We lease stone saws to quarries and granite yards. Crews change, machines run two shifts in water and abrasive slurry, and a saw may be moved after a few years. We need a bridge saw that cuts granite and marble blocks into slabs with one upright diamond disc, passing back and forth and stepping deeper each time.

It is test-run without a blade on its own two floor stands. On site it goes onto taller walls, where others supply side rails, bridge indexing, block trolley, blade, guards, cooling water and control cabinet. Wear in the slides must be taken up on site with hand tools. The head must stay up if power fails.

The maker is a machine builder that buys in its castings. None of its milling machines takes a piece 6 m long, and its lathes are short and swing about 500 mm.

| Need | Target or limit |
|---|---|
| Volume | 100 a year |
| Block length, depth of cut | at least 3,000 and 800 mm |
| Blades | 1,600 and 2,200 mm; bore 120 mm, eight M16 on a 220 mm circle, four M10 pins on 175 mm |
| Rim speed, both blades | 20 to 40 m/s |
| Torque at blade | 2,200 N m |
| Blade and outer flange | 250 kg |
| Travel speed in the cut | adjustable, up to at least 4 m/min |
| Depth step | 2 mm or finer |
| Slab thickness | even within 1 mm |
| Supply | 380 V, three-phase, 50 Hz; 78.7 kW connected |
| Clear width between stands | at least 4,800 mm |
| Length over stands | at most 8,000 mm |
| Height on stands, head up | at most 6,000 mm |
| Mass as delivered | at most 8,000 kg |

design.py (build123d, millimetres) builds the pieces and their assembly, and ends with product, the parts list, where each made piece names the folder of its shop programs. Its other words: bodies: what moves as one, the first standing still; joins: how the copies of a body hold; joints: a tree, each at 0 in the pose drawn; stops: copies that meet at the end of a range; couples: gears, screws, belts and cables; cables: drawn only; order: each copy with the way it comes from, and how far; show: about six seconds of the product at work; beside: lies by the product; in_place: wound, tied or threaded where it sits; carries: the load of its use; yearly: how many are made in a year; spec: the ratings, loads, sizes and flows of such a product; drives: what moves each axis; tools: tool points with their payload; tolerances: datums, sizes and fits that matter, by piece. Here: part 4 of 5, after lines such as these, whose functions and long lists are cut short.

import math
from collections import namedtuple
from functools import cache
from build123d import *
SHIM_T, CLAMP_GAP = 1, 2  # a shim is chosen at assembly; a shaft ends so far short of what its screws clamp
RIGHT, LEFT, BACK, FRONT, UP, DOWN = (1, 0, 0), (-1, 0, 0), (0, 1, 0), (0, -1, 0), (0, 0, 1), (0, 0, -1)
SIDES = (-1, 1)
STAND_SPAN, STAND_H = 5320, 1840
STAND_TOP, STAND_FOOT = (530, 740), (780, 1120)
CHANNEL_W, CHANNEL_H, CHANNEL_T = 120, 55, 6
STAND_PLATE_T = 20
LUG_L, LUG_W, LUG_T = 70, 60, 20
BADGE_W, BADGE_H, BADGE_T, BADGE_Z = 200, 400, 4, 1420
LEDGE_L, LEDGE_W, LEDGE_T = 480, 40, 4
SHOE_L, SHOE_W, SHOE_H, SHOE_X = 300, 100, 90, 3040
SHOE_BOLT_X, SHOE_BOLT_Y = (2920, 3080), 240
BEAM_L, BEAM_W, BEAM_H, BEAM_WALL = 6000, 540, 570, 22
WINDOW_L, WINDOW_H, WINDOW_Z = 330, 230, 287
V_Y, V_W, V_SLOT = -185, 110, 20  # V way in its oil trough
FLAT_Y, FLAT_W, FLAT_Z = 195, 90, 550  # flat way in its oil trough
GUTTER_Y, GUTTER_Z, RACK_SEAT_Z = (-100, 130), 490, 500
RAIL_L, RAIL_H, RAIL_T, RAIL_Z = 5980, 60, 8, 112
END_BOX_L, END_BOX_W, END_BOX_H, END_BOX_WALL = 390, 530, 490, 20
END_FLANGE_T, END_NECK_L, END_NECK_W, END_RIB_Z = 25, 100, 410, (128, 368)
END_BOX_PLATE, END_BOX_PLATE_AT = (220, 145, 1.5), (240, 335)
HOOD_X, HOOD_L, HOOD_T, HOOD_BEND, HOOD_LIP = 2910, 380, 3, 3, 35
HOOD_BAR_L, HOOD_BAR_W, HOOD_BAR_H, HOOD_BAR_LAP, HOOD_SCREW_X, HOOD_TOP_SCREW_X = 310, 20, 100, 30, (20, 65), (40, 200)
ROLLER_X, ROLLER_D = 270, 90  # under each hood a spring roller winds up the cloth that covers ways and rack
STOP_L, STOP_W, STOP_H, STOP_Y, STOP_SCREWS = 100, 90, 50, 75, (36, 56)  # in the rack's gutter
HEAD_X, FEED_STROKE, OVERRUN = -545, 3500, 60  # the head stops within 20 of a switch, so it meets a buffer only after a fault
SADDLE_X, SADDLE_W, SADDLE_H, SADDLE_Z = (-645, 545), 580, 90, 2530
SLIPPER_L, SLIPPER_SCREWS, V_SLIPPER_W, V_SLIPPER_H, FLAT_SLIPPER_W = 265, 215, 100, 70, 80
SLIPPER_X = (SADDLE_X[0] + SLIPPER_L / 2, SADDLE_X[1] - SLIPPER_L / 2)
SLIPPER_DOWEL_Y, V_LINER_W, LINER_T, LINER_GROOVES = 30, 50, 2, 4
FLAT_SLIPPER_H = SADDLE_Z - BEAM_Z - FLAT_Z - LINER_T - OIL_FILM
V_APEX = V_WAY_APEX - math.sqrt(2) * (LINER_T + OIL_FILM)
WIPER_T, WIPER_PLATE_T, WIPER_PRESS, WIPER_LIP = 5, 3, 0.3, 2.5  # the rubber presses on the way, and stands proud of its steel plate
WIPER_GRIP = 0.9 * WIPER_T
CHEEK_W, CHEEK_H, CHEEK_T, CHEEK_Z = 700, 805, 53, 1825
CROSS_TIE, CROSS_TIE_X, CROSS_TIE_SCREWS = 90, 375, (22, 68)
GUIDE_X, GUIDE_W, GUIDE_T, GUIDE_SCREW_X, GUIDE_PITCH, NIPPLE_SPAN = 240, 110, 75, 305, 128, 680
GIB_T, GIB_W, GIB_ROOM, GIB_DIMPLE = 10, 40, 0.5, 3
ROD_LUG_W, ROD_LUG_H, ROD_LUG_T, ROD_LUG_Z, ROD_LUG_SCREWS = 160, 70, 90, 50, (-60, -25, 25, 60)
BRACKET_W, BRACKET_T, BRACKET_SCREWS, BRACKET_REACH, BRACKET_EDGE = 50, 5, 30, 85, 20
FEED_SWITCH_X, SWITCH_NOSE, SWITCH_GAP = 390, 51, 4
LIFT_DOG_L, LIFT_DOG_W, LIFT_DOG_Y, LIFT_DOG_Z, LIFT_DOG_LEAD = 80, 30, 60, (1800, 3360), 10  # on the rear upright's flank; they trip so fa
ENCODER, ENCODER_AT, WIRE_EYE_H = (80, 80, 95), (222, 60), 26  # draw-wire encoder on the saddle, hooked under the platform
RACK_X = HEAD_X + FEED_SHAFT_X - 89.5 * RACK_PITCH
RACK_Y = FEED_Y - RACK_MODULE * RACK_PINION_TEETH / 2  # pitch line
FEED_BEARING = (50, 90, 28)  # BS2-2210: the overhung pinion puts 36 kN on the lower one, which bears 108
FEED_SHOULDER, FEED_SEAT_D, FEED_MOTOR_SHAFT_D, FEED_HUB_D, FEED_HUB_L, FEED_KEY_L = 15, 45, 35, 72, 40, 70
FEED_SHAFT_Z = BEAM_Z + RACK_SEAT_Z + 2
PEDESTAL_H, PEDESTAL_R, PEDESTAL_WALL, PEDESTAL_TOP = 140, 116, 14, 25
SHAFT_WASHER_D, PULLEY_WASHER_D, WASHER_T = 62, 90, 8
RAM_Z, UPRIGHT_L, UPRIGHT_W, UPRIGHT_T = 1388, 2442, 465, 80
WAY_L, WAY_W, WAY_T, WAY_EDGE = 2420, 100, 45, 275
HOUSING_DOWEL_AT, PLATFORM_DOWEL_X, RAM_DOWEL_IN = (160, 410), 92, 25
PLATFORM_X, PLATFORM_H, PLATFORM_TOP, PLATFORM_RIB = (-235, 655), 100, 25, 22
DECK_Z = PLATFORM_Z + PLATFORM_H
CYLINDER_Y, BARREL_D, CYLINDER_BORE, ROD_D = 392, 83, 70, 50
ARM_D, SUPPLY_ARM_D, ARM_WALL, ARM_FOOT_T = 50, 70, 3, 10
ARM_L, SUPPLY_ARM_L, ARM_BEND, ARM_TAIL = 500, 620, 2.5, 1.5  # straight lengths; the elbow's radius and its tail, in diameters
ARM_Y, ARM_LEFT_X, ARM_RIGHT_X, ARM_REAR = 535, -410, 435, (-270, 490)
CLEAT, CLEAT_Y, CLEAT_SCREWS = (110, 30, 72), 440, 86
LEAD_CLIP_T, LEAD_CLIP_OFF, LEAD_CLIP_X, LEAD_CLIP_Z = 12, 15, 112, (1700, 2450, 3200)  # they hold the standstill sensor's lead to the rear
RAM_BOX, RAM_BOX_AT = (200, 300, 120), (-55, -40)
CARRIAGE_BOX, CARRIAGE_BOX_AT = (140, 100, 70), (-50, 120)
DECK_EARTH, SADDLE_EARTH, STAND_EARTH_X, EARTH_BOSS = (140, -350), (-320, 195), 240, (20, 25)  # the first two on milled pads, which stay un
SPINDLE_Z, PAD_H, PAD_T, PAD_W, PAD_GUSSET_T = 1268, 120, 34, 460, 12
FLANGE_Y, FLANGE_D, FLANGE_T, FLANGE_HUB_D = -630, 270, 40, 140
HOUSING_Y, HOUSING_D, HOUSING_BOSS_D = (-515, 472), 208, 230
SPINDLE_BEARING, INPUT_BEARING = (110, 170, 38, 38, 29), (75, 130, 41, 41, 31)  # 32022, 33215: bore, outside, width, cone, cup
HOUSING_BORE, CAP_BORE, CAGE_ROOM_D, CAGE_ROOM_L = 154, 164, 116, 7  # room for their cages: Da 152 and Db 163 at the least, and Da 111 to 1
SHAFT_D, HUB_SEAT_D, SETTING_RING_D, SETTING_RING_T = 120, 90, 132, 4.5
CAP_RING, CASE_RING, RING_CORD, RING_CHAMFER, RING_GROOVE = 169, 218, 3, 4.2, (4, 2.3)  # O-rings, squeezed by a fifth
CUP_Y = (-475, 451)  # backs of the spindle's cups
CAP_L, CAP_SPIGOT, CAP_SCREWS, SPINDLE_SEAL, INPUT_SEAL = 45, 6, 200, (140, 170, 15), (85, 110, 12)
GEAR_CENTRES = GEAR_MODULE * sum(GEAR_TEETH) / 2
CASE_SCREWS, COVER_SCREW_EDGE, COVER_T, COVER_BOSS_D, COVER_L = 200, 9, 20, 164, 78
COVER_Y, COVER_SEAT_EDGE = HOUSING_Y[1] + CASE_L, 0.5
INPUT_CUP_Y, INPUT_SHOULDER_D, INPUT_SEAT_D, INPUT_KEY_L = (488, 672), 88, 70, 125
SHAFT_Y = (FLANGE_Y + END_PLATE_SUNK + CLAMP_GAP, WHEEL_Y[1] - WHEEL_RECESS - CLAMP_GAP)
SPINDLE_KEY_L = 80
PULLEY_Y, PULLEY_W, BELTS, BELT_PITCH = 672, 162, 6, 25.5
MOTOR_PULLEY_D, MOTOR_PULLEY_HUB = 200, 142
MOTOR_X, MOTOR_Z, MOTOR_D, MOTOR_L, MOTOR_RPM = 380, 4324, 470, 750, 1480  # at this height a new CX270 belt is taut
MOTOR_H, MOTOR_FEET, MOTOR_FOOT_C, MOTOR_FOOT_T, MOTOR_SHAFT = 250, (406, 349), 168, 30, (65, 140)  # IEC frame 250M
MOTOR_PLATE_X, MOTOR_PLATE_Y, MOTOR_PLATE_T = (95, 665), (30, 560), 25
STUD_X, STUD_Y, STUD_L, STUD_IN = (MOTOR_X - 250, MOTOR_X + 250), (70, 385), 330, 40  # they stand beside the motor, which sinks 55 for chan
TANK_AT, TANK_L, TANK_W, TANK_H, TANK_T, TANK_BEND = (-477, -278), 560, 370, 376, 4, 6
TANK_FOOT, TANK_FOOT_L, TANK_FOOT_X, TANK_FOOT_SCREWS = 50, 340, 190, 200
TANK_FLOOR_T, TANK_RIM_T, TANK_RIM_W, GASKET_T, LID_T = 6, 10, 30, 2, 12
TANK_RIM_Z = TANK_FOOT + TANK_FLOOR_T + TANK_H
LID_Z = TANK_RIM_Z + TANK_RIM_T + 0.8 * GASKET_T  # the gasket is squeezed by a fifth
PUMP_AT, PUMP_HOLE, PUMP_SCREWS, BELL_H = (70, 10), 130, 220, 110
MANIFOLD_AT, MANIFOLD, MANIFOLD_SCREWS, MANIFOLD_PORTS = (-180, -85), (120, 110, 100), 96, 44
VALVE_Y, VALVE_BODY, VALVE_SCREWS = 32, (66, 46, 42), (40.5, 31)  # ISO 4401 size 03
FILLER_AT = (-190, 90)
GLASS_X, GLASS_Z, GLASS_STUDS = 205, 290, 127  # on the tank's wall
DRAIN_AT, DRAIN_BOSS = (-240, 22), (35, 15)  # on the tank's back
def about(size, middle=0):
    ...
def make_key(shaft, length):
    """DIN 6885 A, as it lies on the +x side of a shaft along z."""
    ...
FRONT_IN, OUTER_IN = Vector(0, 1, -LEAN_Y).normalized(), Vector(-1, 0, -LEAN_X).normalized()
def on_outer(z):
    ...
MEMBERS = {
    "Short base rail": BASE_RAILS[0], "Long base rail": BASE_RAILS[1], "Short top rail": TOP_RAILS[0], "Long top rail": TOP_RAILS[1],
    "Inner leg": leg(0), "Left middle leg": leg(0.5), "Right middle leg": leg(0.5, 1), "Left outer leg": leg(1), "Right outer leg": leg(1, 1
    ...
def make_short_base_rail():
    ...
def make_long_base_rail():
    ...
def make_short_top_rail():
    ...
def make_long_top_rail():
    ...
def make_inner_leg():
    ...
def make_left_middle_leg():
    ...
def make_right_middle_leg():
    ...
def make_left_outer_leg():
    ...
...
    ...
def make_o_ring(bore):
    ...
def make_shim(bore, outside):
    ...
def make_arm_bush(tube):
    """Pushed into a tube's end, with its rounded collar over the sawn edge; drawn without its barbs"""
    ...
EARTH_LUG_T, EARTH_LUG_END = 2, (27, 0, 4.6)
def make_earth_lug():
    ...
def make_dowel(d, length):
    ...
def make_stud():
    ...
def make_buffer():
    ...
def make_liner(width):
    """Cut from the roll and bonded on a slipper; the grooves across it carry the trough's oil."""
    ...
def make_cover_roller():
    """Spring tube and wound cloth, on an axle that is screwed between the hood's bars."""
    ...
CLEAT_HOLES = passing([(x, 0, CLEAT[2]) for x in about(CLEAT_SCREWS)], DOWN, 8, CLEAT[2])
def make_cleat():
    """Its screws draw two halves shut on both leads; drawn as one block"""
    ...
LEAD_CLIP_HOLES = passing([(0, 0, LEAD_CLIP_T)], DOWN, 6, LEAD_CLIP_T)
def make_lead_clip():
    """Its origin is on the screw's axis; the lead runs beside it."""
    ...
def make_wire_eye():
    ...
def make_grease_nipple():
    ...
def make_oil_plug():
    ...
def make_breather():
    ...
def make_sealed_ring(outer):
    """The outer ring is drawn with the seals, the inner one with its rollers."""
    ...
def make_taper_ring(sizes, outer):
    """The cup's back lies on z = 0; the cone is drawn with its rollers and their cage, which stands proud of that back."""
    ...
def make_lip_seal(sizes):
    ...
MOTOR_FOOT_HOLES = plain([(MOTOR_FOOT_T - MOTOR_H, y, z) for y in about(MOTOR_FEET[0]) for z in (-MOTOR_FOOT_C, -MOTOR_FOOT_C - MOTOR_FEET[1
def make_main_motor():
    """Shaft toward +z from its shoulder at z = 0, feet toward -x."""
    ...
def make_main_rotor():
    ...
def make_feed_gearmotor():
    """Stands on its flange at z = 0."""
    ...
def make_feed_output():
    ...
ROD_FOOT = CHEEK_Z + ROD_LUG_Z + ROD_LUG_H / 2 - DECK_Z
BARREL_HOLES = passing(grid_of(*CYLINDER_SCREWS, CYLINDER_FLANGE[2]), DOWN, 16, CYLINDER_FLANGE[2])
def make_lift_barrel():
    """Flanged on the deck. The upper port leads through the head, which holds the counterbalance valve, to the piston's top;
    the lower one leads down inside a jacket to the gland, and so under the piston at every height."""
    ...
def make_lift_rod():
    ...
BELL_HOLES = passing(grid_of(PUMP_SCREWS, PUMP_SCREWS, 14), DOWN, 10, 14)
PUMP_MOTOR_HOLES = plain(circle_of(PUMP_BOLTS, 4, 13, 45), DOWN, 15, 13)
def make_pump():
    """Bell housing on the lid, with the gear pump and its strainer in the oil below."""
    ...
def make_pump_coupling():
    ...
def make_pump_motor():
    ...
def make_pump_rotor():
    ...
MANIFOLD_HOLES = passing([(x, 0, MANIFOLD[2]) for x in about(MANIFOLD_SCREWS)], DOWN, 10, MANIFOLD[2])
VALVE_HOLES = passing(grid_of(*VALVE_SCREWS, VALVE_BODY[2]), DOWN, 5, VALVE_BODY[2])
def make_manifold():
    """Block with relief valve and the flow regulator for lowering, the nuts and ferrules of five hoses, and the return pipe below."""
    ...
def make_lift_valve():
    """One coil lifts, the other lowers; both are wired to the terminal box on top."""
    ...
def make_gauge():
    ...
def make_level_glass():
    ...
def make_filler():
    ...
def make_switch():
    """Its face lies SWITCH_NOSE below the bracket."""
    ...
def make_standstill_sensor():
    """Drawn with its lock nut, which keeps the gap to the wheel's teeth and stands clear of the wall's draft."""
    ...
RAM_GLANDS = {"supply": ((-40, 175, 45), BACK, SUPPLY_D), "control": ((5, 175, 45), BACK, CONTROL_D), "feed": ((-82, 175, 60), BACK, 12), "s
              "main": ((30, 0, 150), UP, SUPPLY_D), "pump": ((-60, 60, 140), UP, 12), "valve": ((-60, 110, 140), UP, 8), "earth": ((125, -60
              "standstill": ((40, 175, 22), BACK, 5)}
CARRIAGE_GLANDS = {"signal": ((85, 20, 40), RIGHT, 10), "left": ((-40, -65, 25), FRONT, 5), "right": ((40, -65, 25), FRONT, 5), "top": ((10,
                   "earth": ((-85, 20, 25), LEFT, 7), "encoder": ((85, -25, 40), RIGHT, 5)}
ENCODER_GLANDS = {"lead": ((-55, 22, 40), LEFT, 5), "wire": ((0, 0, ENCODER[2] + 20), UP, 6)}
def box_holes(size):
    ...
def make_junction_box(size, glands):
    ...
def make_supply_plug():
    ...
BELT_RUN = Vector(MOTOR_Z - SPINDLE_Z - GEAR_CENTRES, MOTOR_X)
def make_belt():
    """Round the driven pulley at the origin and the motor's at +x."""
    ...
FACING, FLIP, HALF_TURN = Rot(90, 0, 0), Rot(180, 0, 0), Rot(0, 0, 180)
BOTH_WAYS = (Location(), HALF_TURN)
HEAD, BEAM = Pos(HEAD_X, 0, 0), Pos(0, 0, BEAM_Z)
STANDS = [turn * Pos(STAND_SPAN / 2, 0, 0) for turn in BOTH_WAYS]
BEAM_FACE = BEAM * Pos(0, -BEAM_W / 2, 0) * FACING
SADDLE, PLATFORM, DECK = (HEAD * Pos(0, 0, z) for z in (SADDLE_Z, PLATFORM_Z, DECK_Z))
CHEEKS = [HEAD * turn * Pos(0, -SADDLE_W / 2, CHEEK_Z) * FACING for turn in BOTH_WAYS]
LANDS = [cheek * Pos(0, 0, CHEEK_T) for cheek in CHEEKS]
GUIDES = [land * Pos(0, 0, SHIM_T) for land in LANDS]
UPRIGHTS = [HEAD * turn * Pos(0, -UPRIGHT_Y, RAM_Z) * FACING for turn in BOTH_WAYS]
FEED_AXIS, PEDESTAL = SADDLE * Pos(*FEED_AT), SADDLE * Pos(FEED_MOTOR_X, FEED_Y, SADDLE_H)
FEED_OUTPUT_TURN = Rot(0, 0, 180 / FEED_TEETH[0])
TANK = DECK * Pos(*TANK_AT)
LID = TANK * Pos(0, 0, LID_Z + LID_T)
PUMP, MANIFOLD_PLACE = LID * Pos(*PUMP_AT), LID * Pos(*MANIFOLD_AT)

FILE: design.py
LEFT_ARM, REAR_ARM, RIGHT_ARM = (DECK * Plane((*at, ARM_FOOT_T + d / 2), x_dir=DOWN, z_dir=way).location
                                 for at, way, d in (((ARM_LEFT_X, ARM_Y), LEFT, ARM_D), (ARM_REAR, BACK, SUPPLY_ARM_D), ((ARM_RIGHT_X, ARM_Y), RIGHT, ARM_D)))
HOODS = [turn * BEAM * Pos(HOOD_X, 0, BEAM_H) for turn in BOTH_WAYS[::-1]]
STAND_EARTH = STANDS[1] * Plane((STAND_EARTH_X, -STAND_FOOT[1] / 2, CHANNEL_H / 2), x_dir=LEFT, z_dir=FRONT).location
MOTOR_PLATE_Z = MOTOR_Z - MOTOR_H - MOTOR_PLATE_T - DECK_Z


def axial(y, x=0, z=SPINDLE_Z):
    """A frame at station y with z to the rear and x up."""
    return HEAD * Pos(x, y, z) * Rot(-90, 0, 0) * Rot(0, 0, -90)


def on_input(y):
    return axial(y, z=SPINDLE_Z + GEAR_CENTRES)


def on_motor(y):
    return axial(y, MOTOR_X, MOTOR_Z)


def seats(places, holes, lift=0):
    """Where the heads bear, for these holes in each of the places."""
    return [place * Plane(Vector(h.at) + Vector(h.along) * (h.sunk - lift), z_dir=-Vector(h.along)).location for place in places for h in holes]


def mirrored(place, flip=1):
    frame = Plane(place)
    origin, x_dir, z_dir = (Vector(v.X, -v.Y, v.Z) for v in (frame.origin, frame.x_dir * flip, frame.z_dir))
    return Plane(origin, x_dir, z_dir).location


def in_stands(name):
    place = MEMBERS[name].place
    if name.endswith("rail"):
        middle = (STAND_FOOT if "base" in name else STAND_TOP)[0]
        own = [place, Pos(middle, 0, 0) * HALF_TURN * place]
    elif name.endswith("front tie") or name in ("Inner side tie", "Inner leg"):
        own = [place, mirrored(place, 1 if name.endswith("tie") else -1)]
    else:
        own = [place]
    return [stand * p for stand in STANDS for p in own]


def on_outer_post(z):
    return STANDS[0] * Plane(on_outer(z), x_dir=BACK, z_dir=-OUTER_IN).location


def arm_ends(d, length):
    return FLIP, Plane(arm_line(d, length) @ 1, z_dir=RIGHT).location


def on_saddle_ends(off, thickness):
    """A flat piece so far off each end of the saddle."""
    return [SADDLE * Plane((x + s * (off + thickness / 2) - thickness / 2, 0, 0), x_dir=BACK, z_dir=RIGHT).location for s, x in zip(SIDES, SADDLE_X)]


def on_guide_ends(off, thickness):
    """A flat piece so far off each end of the four guides."""
    return [guide * Plane((0, y + s * thickness / 2, 0), x_dir=(s, 0, 0), z_dir=(0, -s, 0)).location for guide in GUIDES for s in SIDES for y in about(CHEEK_H + 2 * off + thickness, CHEEK_H / 2)]


V_LINER_Y = (V_SLIPPER_W / 2 + V_APEX - V_SLIPPER_H) / 2
MOTOR, HOUSING, COVER = on_motor(PULLEY_Y), axial(HOUSING_Y[0]), axial(COVER_Y)
FEED_BRACKETS = [LANDS[0] * Pos(s * FEED_SWITCH_X, FEED_BRACKET_Y, 0) for s in SIDES]
LIFT_BRACKETS = [GUIDES[1] * Plane((-GUIDE_X - GUIDE_W, y, LIFT_BRACKET_Z), x_dir=FRONT, z_dir=LEFT).location for y in LIFT_SWITCH_Y]
CROSS_TIES = [HEAD * Pos(s * CROSS_TIE_X, 0, CHEEK_Z) for s in SIDES]
FEED_BEARINGS = [FEED_AXIS * Pos(0, 0, z) for z in (FEED_SHOULDER, SADDLE_H - FEED_BEARING[2])]
SPINDLE_BEARINGS = [axial(CUP_Y[0]) * FLIP, axial(CUP_Y[1])]
INPUT_BEARINGS = [on_input(INPUT_CUP_Y[0]), on_input(INPUT_CUP_Y[1]) * FLIP]
CYLINDERS = [DECK * Pos(0, s * CYLINDER_Y, 0) for s in SIDES]

PLACES = {
    **{name: in_stands(name) for name in MEMBERS},
    "Stand plate": [stand * Pos(0, 0, STAND_H - STAND_PLATE_T) for stand in STANDS],
    "Anchor lug": [stand * lug for stand in STANDS for lug in (*(Pos(x, s * (STAND_FOOT[1] + LUG_W) / 2, 0) for x in (LUG_L, STAND_FOOT[0] - LUG_L) for s in SIDES),
                                                               Pos(STAND_FOOT[0] + LUG_W / 2, 0, 0) * Rot(0, 0, 90))],
    "Earth boss": [STAND_EARTH],
    "Stand badge": [on_outer_post(BADGE_Z)],
    "Stand ledge": [on_outer_post(BADGE_Z) * Pos(0, -BADGE_H / 2 - LEDGE_W, 0)],
    "Shoe": [turn * Pos(SHOE_X, s * SHOE_BOLT_Y, STAND_H) for turn in BOTH_WAYS for s in SIDES],
    "Beam": [BEAM],
    "End box": [turn * BEAM * Pos(BEAM_L / 2, 0, 0) for turn in BOTH_WAYS],
    "Rating plate": [BEAM * Pos(BEAM_L / 2 + END_BOX_PLATE_AT[0], -END_BOX_W / 2, END_BOX_PLATE_AT[1]) * FACING],
    "Cover panel": [BEAM_FACE * Pos(x, WINDOW_Z, 0) for x in BAY_X],
    "Dog rail": [BEAM_FACE * Pos(0, RAIL_Z, 0)],
    "Feed dog": [BEAM_FACE * Pos(x, RAIL_Z, RAIL_T) for x in FEED_DOG_X],
    "Hood bar": [hood * Pos(0, s * HOOD_BAR_Y, 0) for hood in HOODS for s in SIDES],
    "Hood plate": [hood * Pos(0, 0, HOOD_BAR_H) for hood in HOODS],

    "Cover roller": [hood * Pos(ROLLER_X, 0, ROLLER_Z) for hood in HOODS],
    "Rack": [BEAM * Pos(RACK_X, RACK_Y, RACK_SEAT_Z)],
    "Stop block": [BEAM * Pos(x, STOP_Y, RACK_SEAT_Z) * turn for x, turn in zip(STOP_X, BOTH_WAYS[::-1])],
    "Supply plug": [Pos(-700, 1700, 0) * HALF_TURN],
    "Saddle": [SADDLE],
    "V slipper": [SADDLE * Pos(x, V_Y, 0) for x in SLIPPER_X],
    "Flat slipper": [SADDLE * Pos(x, FLAT_Y, 0) for x in SLIPPER_X],
    "V liner": [SADDLE * Plane((x, V_Y + s * V_LINER_Y, V_LINER_Y - V_APEX), x_dir=RIGHT, z_dir=(0, s, -1)).location for x in SLIPPER_X for s in SIDES],
    "Flat liner": [SADDLE * Pos(x, FLAT_Y, -FLAT_SLIPPER_H) * FLIP for x in SLIPPER_X],
    "Stop lug": [SADDLE * Pos(x, STOP_Y, 0) for x in STOP_LUG_X],
    "Saddle wiper": on_saddle_ends(0, WIPER_T), "Saddle wiper plate": on_saddle_ends(WIPER_GRIP, WIPER_PLATE_T),
    "Cheek": CHEEKS, "Fixed guide": GUIDES, "Gib guide": GUIDES,
    "Guide shim": [land * Pos(s * GUIDE_SCREW_X, CHEEK_H / 2, 0) for land in LANDS for s in SIDES],
    "Gib": [guide * Pos(FIXED_REBATE, 0, REBATE_H / 2) * Rot(0, 90, 0) for guide in GUIDES],
    "Way wiper": on_guide_ends(0, WIPER_T), "Way wiper plate": on_guide_ends(WIPER_GRIP, WIPER_PLATE_T),
    "Rod lug": [land * Pos(0, ROD_LUG_Z, 0) for land in LANDS],
    "Cross tie": CROSS_TIES,
    "Keeper shim": [tie * Pos(0, s * KEEPER_Y, CROSS_TIE) for tie in CROSS_TIES for s in SIDES],
    "Keeper": [tie * Pos(0, s * KEEPER_Y, CROSS_TIE + SHIM_T) for tie in CROSS_TIES for s in SIDES],
    "Switch bracket": FEED_BRACKETS + LIFT_BRACKETS,
    "Travel switch": [bracket * Pos(0, BRACKET_REACH, 0) for bracket in FEED_BRACKETS + LIFT_BRACKETS],
    "Carriage box": [SADDLE * Pos(*CARRIAGE_BOX_AT, SADDLE_H)],
    "Lift encoder": [SADDLE * Pos(*ENCODER_AT, SADDLE_H)],
    "Feed bearing outer": FEED_BEARINGS, "Feed bearing inner": FEED_BEARINGS,
    "Feed spacer": [FEED_AXIS * Pos(0, 0, FEED_SHOULDER + FEED_BEARING[2])],
    "Feed cap": [FEED_AXIS * Pos(0, 0, SADDLE_H)],
    "Feed shaft": [FEED_AXIS * Pos(0, 0, FEED_SHAFT_Z - SADDLE_Z)],
    "Feed key": [FEED_AXIS * Pos(0, 0, FEED_SHAFT_Z - SADDLE_Z + FEED_KEY_Z)],
    "Feed wheel": [FEED_AXIS * Pos(0, 0, SADDLE_H)],
    "Feed pinion": [PEDESTAL * Pos(0, 0, FEED_PINION_Z) * FEED_OUTPUT_TURN],
    "Shaft washer": [FEED_AXIS * Pos(0, 0, SADDLE_H + FEED_WHEEL_L), PEDESTAL * Pos(0, 0, FEED_PINION_Z) * FLIP],
    "Pedestal": [PEDESTAL],
    "Feed gearmotor": [PEDESTAL * Pos(0, 0, PEDESTAL_H)],
    "Feed gearmotor shaft": [PEDESTAL * Pos(0, 0, PEDESTAL_H) * FEED_OUTPUT_TURN],
    "Upright": UPRIGHTS,
    "Way": [upright * Pos(0, UPRIGHT_L / 2, -WAY_T) * turn * Pos(WAY_X, 0, 0) for upright in UPRIGHTS for turn in BOTH_WAYS],
    "Lift dog": [UPRIGHTS[1] * FLANK.location * Pos(z - RAM_Z, 0, 0) for z in LIFT_DOG_Z],
    "Platform": [PLATFORM],
    "Lift barrel": CYLINDERS, "Lift rod": CYLINDERS,
    "Spindle housing": [HOUSING],
    "Spindle cup": SPINDLE_BEARINGS, "Spindle cone": SPINDLE_BEARINGS,
    "Spindle shaft": [axial(SHAFT_Y[0])], "Setting ring": [axial(CONE_Y[1])],
    "Spindle key": [axial(SHAFT_Y[0] + z) for z in SHAFT_KEY_Z],
    "Seal cap": [axial(HOUSING_Y[0] - CAP_L)],
    "Spindle seal": [axial(HOUSING_Y[0] - CAP_L + SEAL_SEAT - SPINDLE_SEAL[2]) * turn for turn in (Location(), FLIP)],  # back to back: one lip faces the oil, one the water
    "Cap ring": [axial(HOUSING_Y[0] + 0.3 * RING_CHAMFER)], "Case ring": [axial(HOUSING_Y[1] + RING_GROOVE[1] / 2)],
    "Arbor flange": [axial(FLANGE_Y)],
    "End plate": [axial(SHAFT_Y[0] - CLAMP_GAP) * FLIP, axial(SHAFT_Y[1] + CLAMP_GAP)],
    "Spindle wheel": [axial(WHEEL_HUB_Y)],
    "Gear case": [axial(HOUSING_Y[1])], "Gear cover": [COVER],
    "Input cup": INPUT_BEARINGS, "Input cone": INPUT_BEARINGS,
    "Input shaft": [on_input(INPUT_Y)], "Input shim": [on_input(INPUT_CUP_Y[1])],
    "Input key": [on_input(INPUT_Y + INPUT_KEY_Z)],
    "Input seal": [on_input(COVER_Y + COVER_L - 1) * FLIP], "Pulley sleeve": [on_input(INPUT_CUP_Y[1])],
    "Driven pulley": [on_input(PULLEY_Y)],
    "Pulley washer": [on_input(PULLEY_Y + PULLEY_W), on_motor(PULLEY_Y + MOTOR_PULLEY_HUB)],
    "Motor plate": [DECK * Pos(0, 0, MOTOR_PLATE_Z)],
    "Jack stud": [DECK * Pos(*p, STUD_L - STUD_IN) for p in STUDS],
    "Jack nut": [DECK * Pos(*p, z) for z in (0, MOTOR_PLATE_Z - HEXAGONS[24][2], MOTOR_PLATE_Z + MOTOR_PLATE_T) for p in STUDS],
    "Main motor": [MOTOR], "Main rotor": [MOTOR], "Motor pulley": [MOTOR],
    "Belt": [on_input(PULLEY_Y + z) * Rot(0, 0, math.degrees(math.atan2(BELT_RUN.Y, BELT_RUN.X))) for z in GROOVE_Z],
    "Tank foot": [TANK * Pos(s * TANK_FOOT_X, 0, 0) for s in SIDES],
    "Tank floor": [TANK * Pos(0, 0, TANK_FOOT)],
    "Tank shell": [TANK * Pos(0, -TANK_W / 2, TANK_FOOT + TANK_FLOOR_T)],
    "Tank back": [TANK * Pos(0, TANK_W / 2, TANK_RIM_Z - TANK_H / 2) * FACING],
    "Tank rim": [TANK * Pos(0, 0, TANK_RIM_Z)],
    "Tank gasket": [TANK * Pos(0, 0, TANK_RIM_Z + TANK_RIM_T)],
    "Drain boss": [TANK * Plane((DRAIN_AT[0], TANK_W / 2, TANK_FOOT + TANK_FLOOR_T + DRAIN_AT[1]), z_dir=BACK).location],
    "Tank lid": [TANK * Pos(0, 0, LID_Z)],
    "Level glass": [TANK * Pos(GLASS_X, -TANK_W / 2, TANK_FOOT + TANK_FLOOR_T + GLASS_Z) * FACING],
    "Filler": [LID * Pos(*FILLER_AT)],
    "Pump": [PUMP], "Pump coupling": [PUMP],
    "Pump motor": [PUMP * Pos(0, 0, BELL_H)], "Pump rotor": [PUMP * Pos(0, 0, BELL_H)],
    "Manifold": [MANIFOLD_PLACE], "Lift valve": [MANIFOLD_PLACE * Pos(0, VALVE_Y, MANIFOLD[2])], "Pressure gauge": [MANIFOLD_PLACE * Pos(*GAUGE_AT)],
    "Corner foot": [DECK], "Arm foot": [DECK],
    "Hose arm": [LEFT_ARM, RIGHT_ARM], "Arm bush": [side * end for side in (LEFT_ARM, RIGHT_ARM) for end in arm_ends(ARM_D, ARM_L)],
    "Supply arm": [REAR_ARM], "Supply bush": [REAR_ARM * end for end in arm_ends(SUPPLY_ARM_D, SUPPLY_ARM_L)],
    "Cleat": [DECK * Pos(ARM_REAR[0], CLEAT_Y, ARM_FOOT_T)],
    "Lead clip": [UPRIGHTS[1] * Pos(-LEAD_CLIP_X, z - RAM_Z, UPRIGHT_T) for z in LEAD_CLIP_Z],
    "Earth lug": [STAND_EARTH * Pos(0, 0, EARTH_BOSS[1]), SADDLE * Pos(*SADDLE_EARTH, SADDLE_H), DECK * Pos(*DECK_EARTH) * Rot(0, 0, 90)],
    "Ram box": [DECK * Pos(*RAM_BOX_AT)],
}
PLACES |= {
    "Buffer": seats(PLACES["Stop block"], STOP_BUFFER_HOLE),
    "Grease nipple": seats(GUIDES, NIPPLE_HOLES + GIB_NIPPLE_HOLES) + seats([PEDESTAL], PEDESTAL_NIPPLE_HOLE),
    "Switch nut": [switch * Pos(0, 0, z) for switch in PLACES["Travel switch"] for z in (BRACKET_T, -HEXAGONS[18][2])],
    "Gib nut": seats(GUIDES, GIB_SCREW_HOLES),
    "Rod nut": [cylinder * Pos(0, 0, ROD_FOOT - ROD_LUG_H) * FLIP for cylinder in CYLINDERS],
    "Glass nut": [PLACES["Level glass"][0] * Pos(0, y, -TANK_T) * FLIP for y in about(GLASS_STUDS)],
    "Oil plug": seats(PLACES["Gear case"], PLUG_HOLES) + seats(PLACES["Drain boss"], DRAIN_THREAD),
    "Breather": seats(PLACES["Gear case"], BREATHER_HOLE),
    "Standstill sensor": seats(PLACES["Gear case"], SENSOR_HOLE),
    "Trough plug": seats([BEAM], TROUGH_PLUG_HOLES),
    "Saddle plug": seats([SADDLE], OIL_HOLES),
    "Wire eye": seats([PLATFORM], WIRE_EYE_HOLE),
    "Case dowel": seats(PLACES["Gear case"], CASE_DOWELS, -40),
    "Gear lock": [washer * Pos(0, 0, WASHER_T) for washer in PLACES["Shaft washer"]],
    "End plate lock": seats(PLACES["End plate"], END_PLATE_HOLES),
    "Pulley lock": [washer * Pos(0, 0, WASHER_T) for washer in PLACES["Pulley washer"]],
    "Motor lock": seats([MOTOR], MOTOR_FOOT_HOLES),
    "Rack dowel": seats(PLACES["Rack"], RACK_DOWEL_HOLES, -70),
    "Cheek dowel": seats(CHEEKS, CHEEK_DOWELS, -CHEEK_T - 25),
    "Cover dowel": seats([COVER], COVER_DOWELS, -COVER_T - 15),
    "Slipper dowel": seats(PLACES["V slipper"], SLIPPER_DOWEL_HOLES, -20),
    "Pedestal dowel": seats([PEDESTAL], PEDESTAL_DOWELS, -40),
    "Guide dowel": seats(CHEEKS, CHEEK_GUIDE_DOWELS, -82),
    "Way dowel": seats(PLACES["Way"], WAY_DOWEL_HOLES, -WAY_T - 20),
    "Housing dowel": seats([HOUSING], PAD_DOWELS, -PAD_T - RAM_DOWEL_IN),
    "Platform dowel": seats([PLATFORM], PLATFORM_DOWELS, -PLATFORM_H - RAM_DOWEL_IN),
}
GIB_SCREW_L = 80


def upon(name, thickness):
    return [place * Pos(0, 0, thickness) for place in PLACES[name]]


# Screws that turn, and the motor's, stand on wedge washers; the earth screws go in dry, and all others on carriage and ram with thread locker.
SCREWS = {  # standard, thread, length, seats
    "Shoe bolt": ("ISO4017", 20, 140, seats(PLACES["Stand plate"], STAND_PLATE_HOLES)),
    "End box bolt": ("ISO4017", 20, 55, seats(PLACES["End box"], [h._replace(at=(END_FLANGE_T, *h.at[1:]), along=LEFT) for h in END_BOX_HOLES])),
    "Panel screw": ("ISO7380", 6, 12, seats(PLACES["Cover panel"], PANEL_HOLES)),
    "Rail screw": ("ISO7380", 8, 20, seats(PLACES["Dog rail"], RAIL_HOLES)),
    "Feed dog screw": ("ISO7380", 6, 16, seats(PLACES["Feed dog"], FEED_DOG_HOLES)),
    "Plate screw": ("ISO7380", 6, 12, seats(PLACES["Rating plate"], PLATE_HOLES)),
    "Hood screw": ("ISO7380", 10, 35, seats([BEAM], HOOD_THREADS, HOOD_BAR_W)),
    "Hood top screw": ("ISO7380", 6, 12, seats(PLACES["Hood plate"], HOOD_HOLES)),
    "Roller screw": ("ISO7380", 8, 35, seats(PLACES["Cover roller"], ROLLER_THREADS, HOOD_BAR_W)),
    "Rack screw": ("ISO4762", 12, 70, seats(PLACES["Rack"], RACK_HOLES)),
    "Stop screw": ("ISO4762", 12, 70, seats(PLACES["Stop block"], STOP_HOLES)),
    "Slipper screw": ("ISO4762", 16, 120, seats([SADDLE], SLIPPER_HOLES)),
    "Stop lug screw": ("ISO4762", 16, 110, seats(PLACES["Stop lug"], STOP_LUG_HOLES)),
    "Saddle wiper screw": ("ISO7380", 8, 20, seats([SADDLE], SADDLE_WIPER_THREADS, WIPER_GRIP + WIPER_PLATE_T)),
    "Way wiper screw": ("ISO7380", 6, 20, seats(GUIDES, WAY_WIPER_THREADS[-1] + WAY_WIPER_THREADS[1], WIPER_GRIP + WIPER_PLATE_T)),
    "Cheek screw": ("ISO4762", 20, 60, seats(CHEEKS, CHEEK_SADDLE_HOLES)),
    "Cross tie screw": ("ISO4762", 16, 80, seats(CHEEKS, CHEEK_TIE_HOLES)),
    "Rod lug screw": ("ISO4762", 16, 80, seats(CHEEKS, CHEEK_LUG_HOLES)),
    "Fixed guide screw": ("ISO4762", 16, 90, seats(GUIDES, FIXED_SCREW_HOLES)),
    "Gib guide screw": ("ISO4762", 16, 90, seats(GUIDES, GIB_GUIDE_HOLES)),
    "Gib screw": ("ISO4017", 12, GIB_SCREW_L, seats(GUIDES, GIB_SCREW_HOLES, FIXED_REBATE + GIB_T - GIB_DIMPLE + GIB_SCREW_L - GUIDE_X - GUIDE_W)),
    "Keeper screw": ("ISO4762", 8, 20, seats(PLACES["Keeper"], KEEPER_HOLES)),
    "Bracket screw": ("ISO4762", 6, 16, seats(PLACES["Switch bracket"], BRACKET_HOLES)),
    "Carriage box screw": ("ISO4762", 6, 16, seats(PLACES["Carriage box"], box_holes(CARRIAGE_BOX))),
    "Encoder screw": ("ISO4762", 6, 16, seats(PLACES["Lift encoder"], box_holes(ENCODER))),
    "Feed cap screw": ("ISO4762", 6, 20, seats(PLACES["Feed cap"], FEED_CAP_HOLES)),
    "Feed gear screw": ("ISO4762", 12, 30, upon("Gear lock", WEDGE_WASHERS[12][2])),
    "Pedestal screw": ("ISO4762", 12, 40, seats([PEDESTAL], PEDESTAL_FOOT_HOLES)),
    "Gearmotor screw": ("ISO4762", 10, 40, seats([PEDESTAL], PEDESTAL_MOTOR_HOLES)),
    "Way screw": ("ISO4762", 12, 50, seats(PLACES["Way"], WAY_HOLES)),
    "Lift dog screw": ("ISO4762", 8, 70, seats(PLACES["Lift dog"], LIFT_DOG_HOLES)),
    "Platform bolt": ("ISO4762", 20, 130, seats([PLATFORM], PLATFORM_BOLT_HOLES)),
    "Housing bolt": ("ISO4762", 20, 65, seats([HOUSING], PAD_HOLES)),
    "Barrel screw": ("ISO4762", 16, 50, seats(CYLINDERS, BARREL_HOLES)),
    "Seal cap screw": ("ISO4762", 10, 50, seats(PLACES["Seal cap"], CAP_HOLES)),
    "End plate screw": ("ISO4762", 12, 30, upon("End plate lock", WEDGE_WASHERS[12][2])),
    "Gear case screw": ("ISO4762", 12, 40, seats(PLACES["Gear case"], CASE_MOUNT_HOLES)),
    "Gear cover screw": ("ISO4762", 8, 35, seats([COVER], COVER_SCREW_HOLES)),
    "Pulley screw": ("ISO4017", 20, 40, upon("Pulley lock", WEDGE_WASHERS[20][2])),
    "Motor bolt": ("ISO4017", 20, 55, upon("Motor lock", WEDGE_WASHERS[20][2])),
    "Tank screw": ("ISO4762", 12, 45, seats([PLATFORM], SHELF_HOLES)),
    "Lid screw": ("ISO4762", 8, 25, seats(PLACES["Tank lid"], LID_SCREW_HOLES)),
    "Pump screw": ("ISO4762", 10, 25, seats([PUMP], BELL_HOLES)),
    "Pump motor bolt": ("ISO4017", 12, 35, seats(PLACES["Pump motor"], PUMP_MOTOR_HOLES)),
    "Manifold screw": ("ISO4762", 10, 110, seats([MANIFOLD_PLACE], MANIFOLD_HOLES)),
    "Valve screw": ("ISO4762", 5, 50, seats(PLACES["Lift valve"], VALVE_HOLES)),
    "Arm foot screw": ("ISO4762", 12, 30, seats([DECK], CORNER_FOOT_HOLES + ARM_FOOT_HOLES)),
    "Cleat screw": ("ISO4762", 8, 80, seats(PLACES["Cleat"], CLEAT_HOLES)),
    "Lead clip screw": ("ISO4762", 6, 20, seats(PLACES["Lead clip"], LEAD_CLIP_HOLES)),
    "Earth screw": ("ISO4017", 8, 16, upon("Earth lug", EARTH_LUG_T)),
    "Ram box screw": ("ISO4762", 6, 16, seats(PLACES["Ram box"], box_holes(RAM_BOX))),
}
PLACES |= {name: screw[3] for name, screw in SCREWS.items()}


def placed(name, piece=None):
    piece = piece or make_screw(*SCREWS[name][:3])
    return [place * piece for place in PLACES[name]]


if __name__ == "__main__":
    assembly = Compound(children=[
        *placed("Short base rail", make_short_base_rail()),  # Short base rail
        *placed("Long base rail", make_long_base_rail()),  # Long base rail
        *placed("Short top rail", make_short_top_rail()),  # Short top rail
        *placed("Long top rail", make_long_top_rail()),  # Long top rail
        *placed("Inner leg", make_inner_leg()),  # Inner leg
        *placed("Left middle leg", make_left_middle_leg()),  # Left middle leg
        *placed("Right middle leg", make_right_middle_leg()),  # Right middle leg
        *placed("Left outer leg", make_left_outer_leg()),  # Left outer leg
        *placed("Right outer leg", make_right_outer_leg()),  # Right outer leg
        *placed("Inner post", make_inner_post()),  # Inner post
        *placed("Outer post", make_outer_post()),  # Outer post
        *placed("Inner front tie", make_inner_front_tie()),  # Inner front tie
        *placed("Outer front tie", make_outer_front_tie()),  # Outer front tie
        *placed("Inner side tie", make_inner_side_tie()),  # Inner side tie
        *placed("Left side tie", make_left_side_tie()),  # Left side tie
        *placed("Right side tie", make_right_side_tie()),  # Right side tie
        *placed("Stand plate", make_stand_plate()),  # Stand plate
        *placed("Anchor lug", make_anchor_lug()),  # Anchor lug
        *placed("Earth boss", make_earth_boss()),  # Earth boss
        *placed("Stand badge", make_stand_badge()),  # Stand badge
        *placed("Stand ledge", make_stand_ledge()),  # Stand ledge
        *placed("Shoe", make_shoe()),  # Shoe
        *placed("Beam", make_beam()),  # Beam
        *placed("End box", make_end_box()),  # End box
        *placed("Rating plate", make_rating_plate()),  # Rating plate
        *placed("Cover panel", make_cover_panel()),  # Cover panel
        *placed("Dog rail", make_dog_rail()),  # Dog rail
        *placed("Feed dog", make_feed_dog()),  # Feed dog
        *placed("Hood bar", make_hood_bar()),  # Hood bar
        *placed("Hood plate", make_hood_plate()),  # Hood plate
        *placed("Cover roller", make_cover_roller()),  # Cover roller
        *placed("Rack", make_rack()),  # Rack
        *placed("Stop block", make_stop_block()),  # Stop block
        *placed("Supply plug", make_supply_plug()),  # Supply plug
        *placed("Saddle", make_saddle()),  # Saddle
        *placed("V slipper", make_v_slipper()),  # V slipper
        *placed("Flat slipper", make_flat_slipper()),  # Flat slipper
        *placed("V liner", make_liner(V_LINER_W)),  # V liner
        *placed("Flat liner", make_liner(FLAT_SLIPPER_W)),  # Flat liner
        *placed("Stop lug", make_stop_lug()),  # Stop lug

        *placed("Saddle wiper", make_saddle_wiper()),  # Saddle wiper
        *placed("Saddle wiper plate", make_saddle_wiper_plate()),  # Saddle wiper plate
        *placed("Cheek", make_cheek()),  # Cheek
        *placed("Fixed guide", make_fixed_guide()),  # Fixed guide
        *placed("Gib guide", make_gib_guide()),  # Gib guide
        *placed("Gib", make_gib()),  # Gib
        *placed("Guide shim", make_guide_shim()),  # Guide shim
        *placed("Way wiper", make_way_wiper()),  # Way wiper
        *placed("Way wiper plate", make_way_wiper_plate()),  # Way wiper plate
        *placed("Rod lug", make_rod_lug()),  # Rod lug
        *placed("Cross tie", make_cross_tie()),  # Cross tie
        *placed("Keeper", make_keeper()),  # Keeper
        *placed("Keeper shim", make_keeper_shim()),  # Keeper shim
        *placed("Switch bracket", make_switch_bracket()),  # Switch bracket
        *placed("Travel switch", make_switch()),  # Travel switch
        *placed("Carriage box", make_junction_box(CARRIAGE_BOX, CARRIAGE_GLANDS)),  # Carriage box
        *placed("Lift encoder", make_junction_box(ENCODER, ENCODER_GLANDS)),  # Lift encoder
        *placed("Wire eye", make_wire_eye()),  # Wire eye
        *placed("Feed bearing outer", make_sealed_ring(True)),  # Feed bearing outer
        *placed("Feed bearing inner", make_sealed_ring(False)),  # Feed bearing inner
        *placed("Feed spacer", make_feed_spacer()),  # Feed spacer
        *placed("Feed cap", make_feed_cap()),  # Feed cap
        *placed("Feed shaft", make_feed_shaft()),  # Feed shaft
        *placed("Feed key", make_key(FEED_SEAT_D, FEED_KEY_L)),  # Feed key
        *placed("Feed wheel", make_feed_wheel()),  # Feed wheel
        *placed("Feed pinion", make_feed_pinion()),  # Feed pinion
        *placed("Shaft washer", make_shaft_washer()),  # Shaft washer
        *placed("Pedestal", make_pedestal()),  # Pedestal
        *placed("Feed gearmotor", make_feed_gearmotor()),  # Feed gearmotor
        *placed("Feed gearmotor shaft", make_feed_output()),  # Feed gearmotor shaft
        *placed("Upright", make_upright()),  # Upright
        *placed("Way", make_way()),  # Way
        *placed("Lift dog", make_lift_dog()),  # Lift dog
        *placed("Platform", make_platform()),  # Platform
        *placed("Lift barrel", make_lift_barrel()),  # Lift barrel
        *placed("Lift rod", make_lift_rod()),  # Lift rod
        *placed("Spindle housing", make_spindle_housing()),  # Spindle housing
        *placed("Spindle cup", make_taper_ring(SPINDLE_BEARING, True)),  # Spindle cup
        *placed("Spindle cone", make_taper_ring(SPINDLE_BEARING, False)),  # Spindle cone
        *placed("Spindle shaft", make_spindle_shaft()),  # Spindle shaft
        *placed("Setting ring", make_setting_ring()),  # Setting ring
        *placed("Spindle key", make_key(HUB_SEAT_D, SPINDLE_KEY_L)),  # Spindle key
        *placed("Seal cap", make_seal_cap()),  # Seal cap
        *placed("Spindle seal", make_lip_seal(SPINDLE_SEAL)),  # Spindle seal
        *placed("Cap ring", make_o_ring(CAP_RING)),  # Cap ring
        *placed("Case ring", make_o_ring(CASE_RING)),  # Case ring
        *placed("Arbor flange", make_arbor_flange()),  # Arbor flange
        *placed("End plate", make_end_plate()),  # End plate
        *placed("Spindle wheel", make_spindle_wheel()),  # Spindle wheel
        *placed("Gear case", make_gear_case()),  # Gear case
        *placed("Gear cover", make_gear_cover()),  # Gear cover
        *placed("Input cup", make_taper_ring(INPUT_BEARING, True)),  # Input cup
        *placed("Input cone", make_taper_ring(INPUT_BEARING, False)),  # Input cone
        *placed("Input shaft", make_input_shaft()),  # Input shaft
        *placed("Input shim", make_shim(CAGE_ROOM_D, INPUT_BEARING[1])),  # Input shim
        *placed("Input key", make_key(INPUT_SEAT_D, INPUT_KEY_L)),  # Input key
        *placed("Input seal", make_lip_seal(INPUT_SEAL)),  # Input seal
        *placed("Pulley sleeve", make_pulley_sleeve()),  # Pulley sleeve
        *placed("Driven pulley", make_driven_pulley()),  # Driven pulley
        *placed("Pulley washer", make_pulley_washer()),  # Pulley washer
        *placed("Motor plate", make_motor_plate()),  # Motor plate
        *placed("Jack stud", make_stud()),  # Jack stud
        *placed("Jack nut", make_nut(24)),  # Jack nut
        *placed("Main motor", make_main_motor()),  # Main motor
        *placed("Main rotor", make_main_rotor()),  # Main rotor
        *placed("Motor pulley", make_motor_pulley()),  # Motor pulley
        *placed("Belt", make_belt()),  # Belt
        *placed("Tank foot", make_tank_foot()),  # Tank foot
        *placed("Tank floor", make_tank_floor()),  # Tank floor
        *placed("Tank shell", make_tank_shell()),  # Tank shell
        *placed("Tank back", make_tank_back()),  # Tank back
        *placed("Tank rim", make_tank_rim()),  # Tank rim
        *placed("Tank gasket", make_tank_gasket()),  # Tank gasket
        *placed("Drain boss", make_drain_boss()),  # Drain boss
        *placed("Tank lid", make_tank_lid()),  # Tank lid
        *placed("Level glass", make_level_glass()),  # Level glass
        *placed("Filler", make_filler()),  # Filler
        *placed("Pump", make_pump()),  # Pump
        *placed("Pump coupling", make_pump_coupling()),  # Pump coupling
        *placed("Pump motor", make_pump_motor()),  # Pump motor
        *placed("Pump rotor", make_pump_rotor()),  # Pump rotor
        *placed("Manifold", make_manifold()),  # Manifold
        *placed("Lift valve", make_lift_valve()),  # Lift valve
        *placed("Pressure gauge", make_gauge()),  # Pressure gauge
        *placed("Corner foot", make_corner_foot()),  # Corner foot
        *placed("Arm foot", make_arm_foot()),  # Arm foot
        *placed("Hose arm", make_hose_arm()),  # Hose arm
        *placed("Arm bush", make_arm_bush(ARM_D)),  # Arm bush
        *placed("Supply arm", make_supply_arm()),  # Supply arm
        *placed("Supply bush", make_arm_bush(SUPPLY_ARM_D)),  # Supply bush
        *placed("Lead clip", make_lead_clip()),  # Lead clip
        *placed("Cleat", make_cleat()),  # Cleat
        *placed("Earth lug", make_earth_lug()),  # Earth lug
        *placed("Ram box", make_junction_box(RAM_BOX, RAM_GLANDS)),  # Ram box
        *placed("Buffer", make_buffer()),  # Buffer
        *placed("Grease nipple", make_grease_nipple()),  # Grease nipple
        *placed("Switch nut", make_nut(18)),  # Switch nut
        *placed("Gib nut", make_nut(12)),  # Gib nut
        *placed("Rod nut", make_rod_nut()),  # Rod nut
        *placed("Glass nut", make_nut(10)),  # Glass nut
        *placed("Oil plug", make_oil_plug()),  # Oil plug
        *placed("Trough plug", make_oil_plug()),  # Trough plug
        *placed("Saddle plug", make_oil_plug()),  # Saddle plug
        *placed("Standstill sensor", make_standstill_sensor()),  # Standstill sensor
        *placed("Breather", make_breather()),  # Breather
        *placed("Case dowel", make_dowel(12, 40)),  # Case dowel
        *placed("Gear lock", ring(*WEDGE_WASHERS[12])),  # Gear lock
        *placed("End plate lock", ring(*WEDGE_WASHERS[12])),  # End plate lock
        *placed("Pulley lock", ring(*WEDGE_WASHERS[20])),  # Pulley lock
        *placed("Motor lock", ring(*WEDGE_WASHERS[20])),  # Motor lock
        *placed("Rack dowel", make_dowel(10, 70)),  # Rack dowel
        *placed("Cheek dowel", make_dowel(16, 70)),  # Cheek dowel
        *placed("Cover dowel", make_dowel(8, 35)),  # Cover dowel
        *placed("Slipper dowel", make_dowel(12, 100)),  # Slipper dowel
        *placed("Pedestal dowel", make_dowel(10, 40)),  # Pedestal dowel
        *placed("Guide dowel", make_dowel(16, 80)),  # Guide dowel
        *placed("Way dowel", make_dowel(12, 60)),  # Way dowel
        *placed("Housing dowel", make_dowel(16, 60)),  # Housing dowel
        *placed("Platform dowel", make_dowel(16, 120)),  # Platform dowel
        *placed("Shoe bolt"),  # Shoe bolt
        *placed("End box bolt"),  # End box bolt
        *placed("Panel screw"),  # Panel screw
        *placed("Rail screw"),  # Rail screw
        *placed("Feed dog screw"),  # Feed dog screw
        *placed("Hood screw"),  # Hood screw
        *placed("Hood top screw"),  # Hood top screw
        *placed("Roller screw"),  # Roller screw
        *placed("Plate screw"),  # Plate screw
        *placed("Rack screw"),  # Rack screw
        *placed("Stop screw"),  # Stop screw
        *placed("Slipper screw"),  # Slipper screw
        *placed("Stop lug screw"),  # Stop lug screw
        *placed("Saddle wiper screw"),  # Saddle wiper screw
        *placed("Way wiper screw"),  # Way wiper screw
        *placed("Cheek screw"),  # Cheek screw
        *placed("Cross tie screw"),  # Cross tie screw
        *placed("Rod lug screw"),  # Rod lug screw
        *placed("Fixed guide screw"),  # Fixed guide screw
        *placed("Gib guide screw"),  # Gib guide screw
        *placed("Gib screw"),  # Gib screw
        *placed("Keeper screw"),  # Keeper screw
        *placed("Bracket screw"),  # Bracket screw
        *placed("Carriage box screw"),  # Carriage box screw
        *placed("Encoder screw"),  # Encoder screw
        *placed("Feed cap screw"),  # Feed cap screw
        *placed("Feed gear screw"),  # Feed gear screw
        *placed("Pedestal screw"),  # Pedestal screw
        *placed("Gearmotor screw"),  # Gearmotor screw
        *placed("Way screw"),  # Way screw
        *placed("Lift dog screw"),  # Lift dog screw
        *placed("Platform bolt"),  # Platform bolt
        *placed("Housing bolt"),  # Housing bolt
        *placed("Barrel screw"),  # Barrel screw
        *placed("Seal cap screw"),  # Seal cap screw
        *placed("End plate screw"),  # End plate screw
        *placed("Gear case screw"),  # Gear case screw
        *placed("Gear cover screw"),  # Gear cover screw
        *placed("Pulley screw"),  # Pulley screw
        *placed("Motor bolt"),  # Motor bolt
        *placed("Tank screw"),  # Tank screw
        *placed("Lid screw"),  # Lid screw
        *placed("Pump screw"),  # Pump screw
        *placed("Pump motor bolt"),  # Pump motor bolt
        *placed("Manifold screw"),  # Manifold screw
        *placed("Valve screw"),  # Valve screw
        *placed("Arm foot screw"),  # Arm foot screw
        *placed("Lead clip screw"),  # Lead clip screw
        *placed("Cleat screw"),  # Cleat screw
        *placed("Earth screw"),  # Earth screw
        *placed("Ram box screw"),  # Ram box screw
    ])


# ================================================================ the product
def copies(*names, part=None, of=2):
    """The copies of these pieces; with part, those in that one of so many like units."""
    every = [[f"{name}-{k + 1}" for k in range(len(PLACES[name]))] for name in names]
    return [copy for own in every for copy in (own if part is None else own[part * len(own) // of:(part + 1) * len(own) // of])]


def place_of(copy):
    name, _, number = copy.rpartition("-")
    return PLACES[name][int(number) - 1]


def point(place, at=(0, 0, 0)):
    return [round(v, 3) for v in (place * Pos(*at)).position]


def heading(place, way=UP):
    return [round(v, 4) for v in Vector(point(place, Vector(way) * 1000)).sub(place.position) / 1000]


def put(names, way=None, travel=0):
    names = [names] if isinstance(names, str) else names
    return {"put": names, "from": list(way), "travel": travel} if way else {"put": names}


def along_axis(names, travel, sense=1):
    """Steps that bring these copies in, each along its own z."""
    ways = {}
    for copy in names:
        ways.setdefault(tuple(sense * v + 0 for v in heading(place_of(copy))), []).append(copy)
    return [put(own, way, travel) for way, own in ways.items()]


def screw_in(name, part=None, of=2):
    return along_axis(copies(name, part=part, of=of), SCREWS[name][2] + 2)


def side_of(copy):
    return tuple(math.copysign(1, v) for v in point(place_of(copy))[:2])


def from_aside(names, travel, aside, sense=1):
    """A step for screws or nuts that come in from the side, then along their own z."""
    return {"put": names, "path": [[sense * travel * v for v in heading(place_of(names[0]))], list(aside)]}


def unit(name, steps, way=None, travel=0, **how):
    return [{"group": name, "steps": steps}, put("@" + name, way, travel) | how]


def stand_steps(k):
    own, out = (lambda *names: copies(*names, part=k)), (lambda way: heading(STANDS[k], way))
    back_out = Vector(0, FRONT_IN.Y, -FRONT_IN.Z)
    return [
        put(own("Short base rail")[0]), put(own("Long base rail"), UP, 100), put(own("Short base rail")[1], UP, 100), put(own("Anchor lug"), UP, 100),
        put(own("Inner leg", "Left middle leg", "Right middle leg", "Left outer leg", "Right outer leg", "Inner post", "Outer post"), UP, 100),
        *(put(own("Inner front tie", "Outer front tie")[side::2], out(way), 100) for side, way in enumerate((-FRONT_IN, back_out))),
        put(own("Inner side tie"), out(LEFT), 100), put(own("Left side tie", "Right side tie"), out(RIGHT), 100),
        put(own("Short top rail"), UP, 150), put(own("Long top rail"), UP, 150), put(own("Stand plate"), UP, 50),
    ]


def stand_welds(k):
    one = lambda name, side=0: copies(name, part=k)[side if len(PLACES[name]) > 2 else 0]
    pairs = [(one(f"Short {level} rail", a), one(f"Long {level} rail", b)) for level in ("base", "top") for a in (0, 1) for b in (0, 1)]
    pairs += [(one("Stand plate"), rail) for rail in copies("Short top rail", "Long top rail", part=k)]
    *corner_lugs, middle_lug = copies("Anchor lug", part=k)
    pairs += [(lug, one("Short base rail", n % 2)) for n, lug in enumerate(corner_lugs)] + [(middle_lug, one("Long base rail", 1))]
    for side, hand in enumerate(("Left", "Right")):
        legs = one("Inner leg", side), one(f"{hand} middle leg"), one(f"{hand} outer leg")
        post, tie = one(("Inner post", "Outer post")[side]), copies(*(["Inner side tie"], ["Left side tie", "Right side tie"])[side], part=k)
        pairs += [(leg, one(f"Short {level} rail", side)) for leg in legs for level in ("base", "top")]
        pairs += [(post, one(f"Long {level} rail", side)) for level in ("base", "top")] + [(post, half) for half in tie]
        pairs += [(one("Inner front tie", side), leg) for leg in legs[:2]] + [(one("Outer front tie", side), leg) for leg in legs[1:]]
        pairs += [(one("Inner side tie", side), legs[0]), (one(f"{hand} side tie"), legs[2])]
    return pairs


def slipper_steps(k):
    own = lambda name: copies(name, part=k)
    return [*unit(f"V slipper {k + 1}", [put(own("V slipper")), *along_axis(own("V liner"), 10)], DOWN, 50),
            *unit(f"flat slipper {k + 1}", [put(own("Flat slipper")), put(own("Flat liner"), DOWN, 10)], DOWN, 50)]


def nipples(k):
    """Those of a cheek's fixed guide, then those of its gib guide."""
    return copies("Grease nipple")[4 * k:4 * k + 4]


def cheek_steps(k):
    own, out = (lambda *names: copies(*names, part=k)), heading(CHEEKS[k])
    steps = [put(own("Cheek")), put(own("Guide shim")[0], out, 50), put(own("Fixed guide", "Rod lug"), out, 50), *screw_in("Fixed guide screw", k), *along_axis(own("Guide dowel"), 90), *screw_in("Rod lug screw", k),
             put(nipples(k)[:2], out, 10)]
    return [*unit(f"cheek {k + 1}", steps, out, 200), *screw_in("Cheek screw", k), put(own("Cheek dowel"), out, 80)]


def upright_steps(k):
    own, out, aside = (lambda *names: copies(*names, part=k)), heading(UPRIGHTS[k]), heading(UPRIGHTS[k], RIGHT)
    steps = [put(own("Upright")), put(own("Way"), [-v for v in out], 50), *screw_in("Way screw", k), *along_axis(own("Way dowel"), 70)]
    adjusters = [step for n, (screw, nut) in enumerate(zip(own("Gib screw"), own("Gib nut"))) for step in unit(f"adjuster {k + 1}.{n + 1}", [put(screw), put(nut, [-v for v in aside], GIB_SCREW_L)], aside, GIB_SCREW_L)]
    wipers = [put(copies(name, part=2 * k + n, of=4), [s * v for v in aside], 120) for name in ("Way wiper", "Way wiper plate") for n, s in enumerate(SIDES)]
    return [*unit(f"upright {k + 1}", steps, path=[[40 * v for v in aside], [200 * v for v in out]]), put(own("Guide shim")[1], out, 200), put(own("Gib"), out, 200), put(own("Gib guide"), out, 200),
            *screw_in("Gib guide screw", k), *adjusters, put(nipples(k)[2:], aside, 10), *wipers, *screw_in("Way wiper screw", k)]


def switch_steps(k):
    bracket, switch, outer, inner = copies("Switch bracket", "Travel switch", "Switch nut", part=k, of=len(PLACES["Travel switch"]))
    return unit(f"switch {k + 1}", [put(switch), *along_axis([inner], 60, -1), *along_axis([bracket], 20), *along_axis([outer], 20)], heading(place_of(bracket)), 70)


def earth_steps(k):
    return [*along_axis(copies("Earth lug", part=k, of=3), 20), *screw_in("Earth screw", k, 3)]


def bearing(kind, k):
    return [f"{name}-{k}" for name in (("Feed bearing outer", "Feed bearing inner") if kind == "Feed" else (f"{kind} cup", f"{kind} cone"))]


def made(material, finish, *names):
    return {name: {"folder": name.lower().replace(" ", "_"), "material": material, "finish": finish} for name in names}


def bought(name, finish, grams, material="steel", **more):
    return {"bought": name, "finish": finish, "material": material, "grams": grams, **more}


def thread(male, d, pitch, start, end):
    return {"male": male, "d": d, "pitch": pitch, "from": list(start), "to": list(end)}


def lead(d, *points, finish="black rubber"):
    return {"d": d, "finish": finish, "through": [list(p) for p in points]}


def on_head(body, x, y, z, way):
    return body, [HEAD_X + x, y, z], list(way)


def leaving(body, place, tip, way, *_):
    return body, point(place, tip), heading(place, way)


def entering(body, place, tip, way, *_):
    return body, point(place, tip), heading(place, -Vector(way))


def through_arm(place, d=ARM_D, length=ARM_L, offset=0):
    line = arm_line(d, length)
    elbow = [(length + k * math.pi / 4 * ARM_BEND * d) / line.length for k in range(3)]
    stations = [(line @ 0 - line % 0 * 10, line % 0), *((line @ u, line % u) for u in elbow), (line @ 1 + line % 1 * 10, line % 1)]
    return [("ram", list(Vector(point(place, at)) + Vector(offset, 0, 0)), heading(place, way)) for at, way in stations]


def trailing(d, gland, offset, spread):
    """From the ram's box through cleat and rear arm and down to the floor, where a bight before the plug gives the slack for both strokes until the festoon takes it up."""
    x, y, floor = ARM_REAR[0] + offset, ARM_REAR[1] + SUPPLY_ARM_L + ARM_BEND * SUPPLY_ARM_D, d / 2 + 1
    return lead(d, leaving("ram", RAM_BOX_PLACE, *RAM_GLANDS[gland]), leaving("ram", PLACES["Cleat"][0], (offset, -CLEAT[1], SUPPLY_ARM_D / 2), BACK),
                *through_arm(REAR_ARM, SUPPLY_ARM_D, SUPPLY_ARM_L, offset), on_head("ram", x, y, 3000, DOWN),
                on_head("carriage", x + 130, 1290 + spread, 800, DOWN), on_head("frame", x + 250, 1330 + spread, 250, DOWN), on_head("frame", x - 50, 1340 + spread, floor, LEFT),
                on_head("frame", -950, 1340 + spread, floor, LEFT), on_head("frame", -1130 + spread, 1520, floor, BACK), on_head("frame", -950, 1700 - spread, floor, RIGHT),
                entering("frame", PLACES["Supply plug"][0], (0, spread, 50), RIGHT))


def earth_lead(body, k, *before):
    return lead(7, *before, entering(body, PLACES["Earth lug"][k], EARTH_LUG_END, RIGHT), finish="#7d9a28 plastic")


def switch_lead(gland, k, *between):
    return lead(5, leaving("carriage", PLACES["Carriage box"][0], *CARRIAGE_GLANDS[gland]), *(on_head("carriage", *p) for p in between), entering("carriage", PLACES["Travel switch"][k], (0, 0, 16), UP))
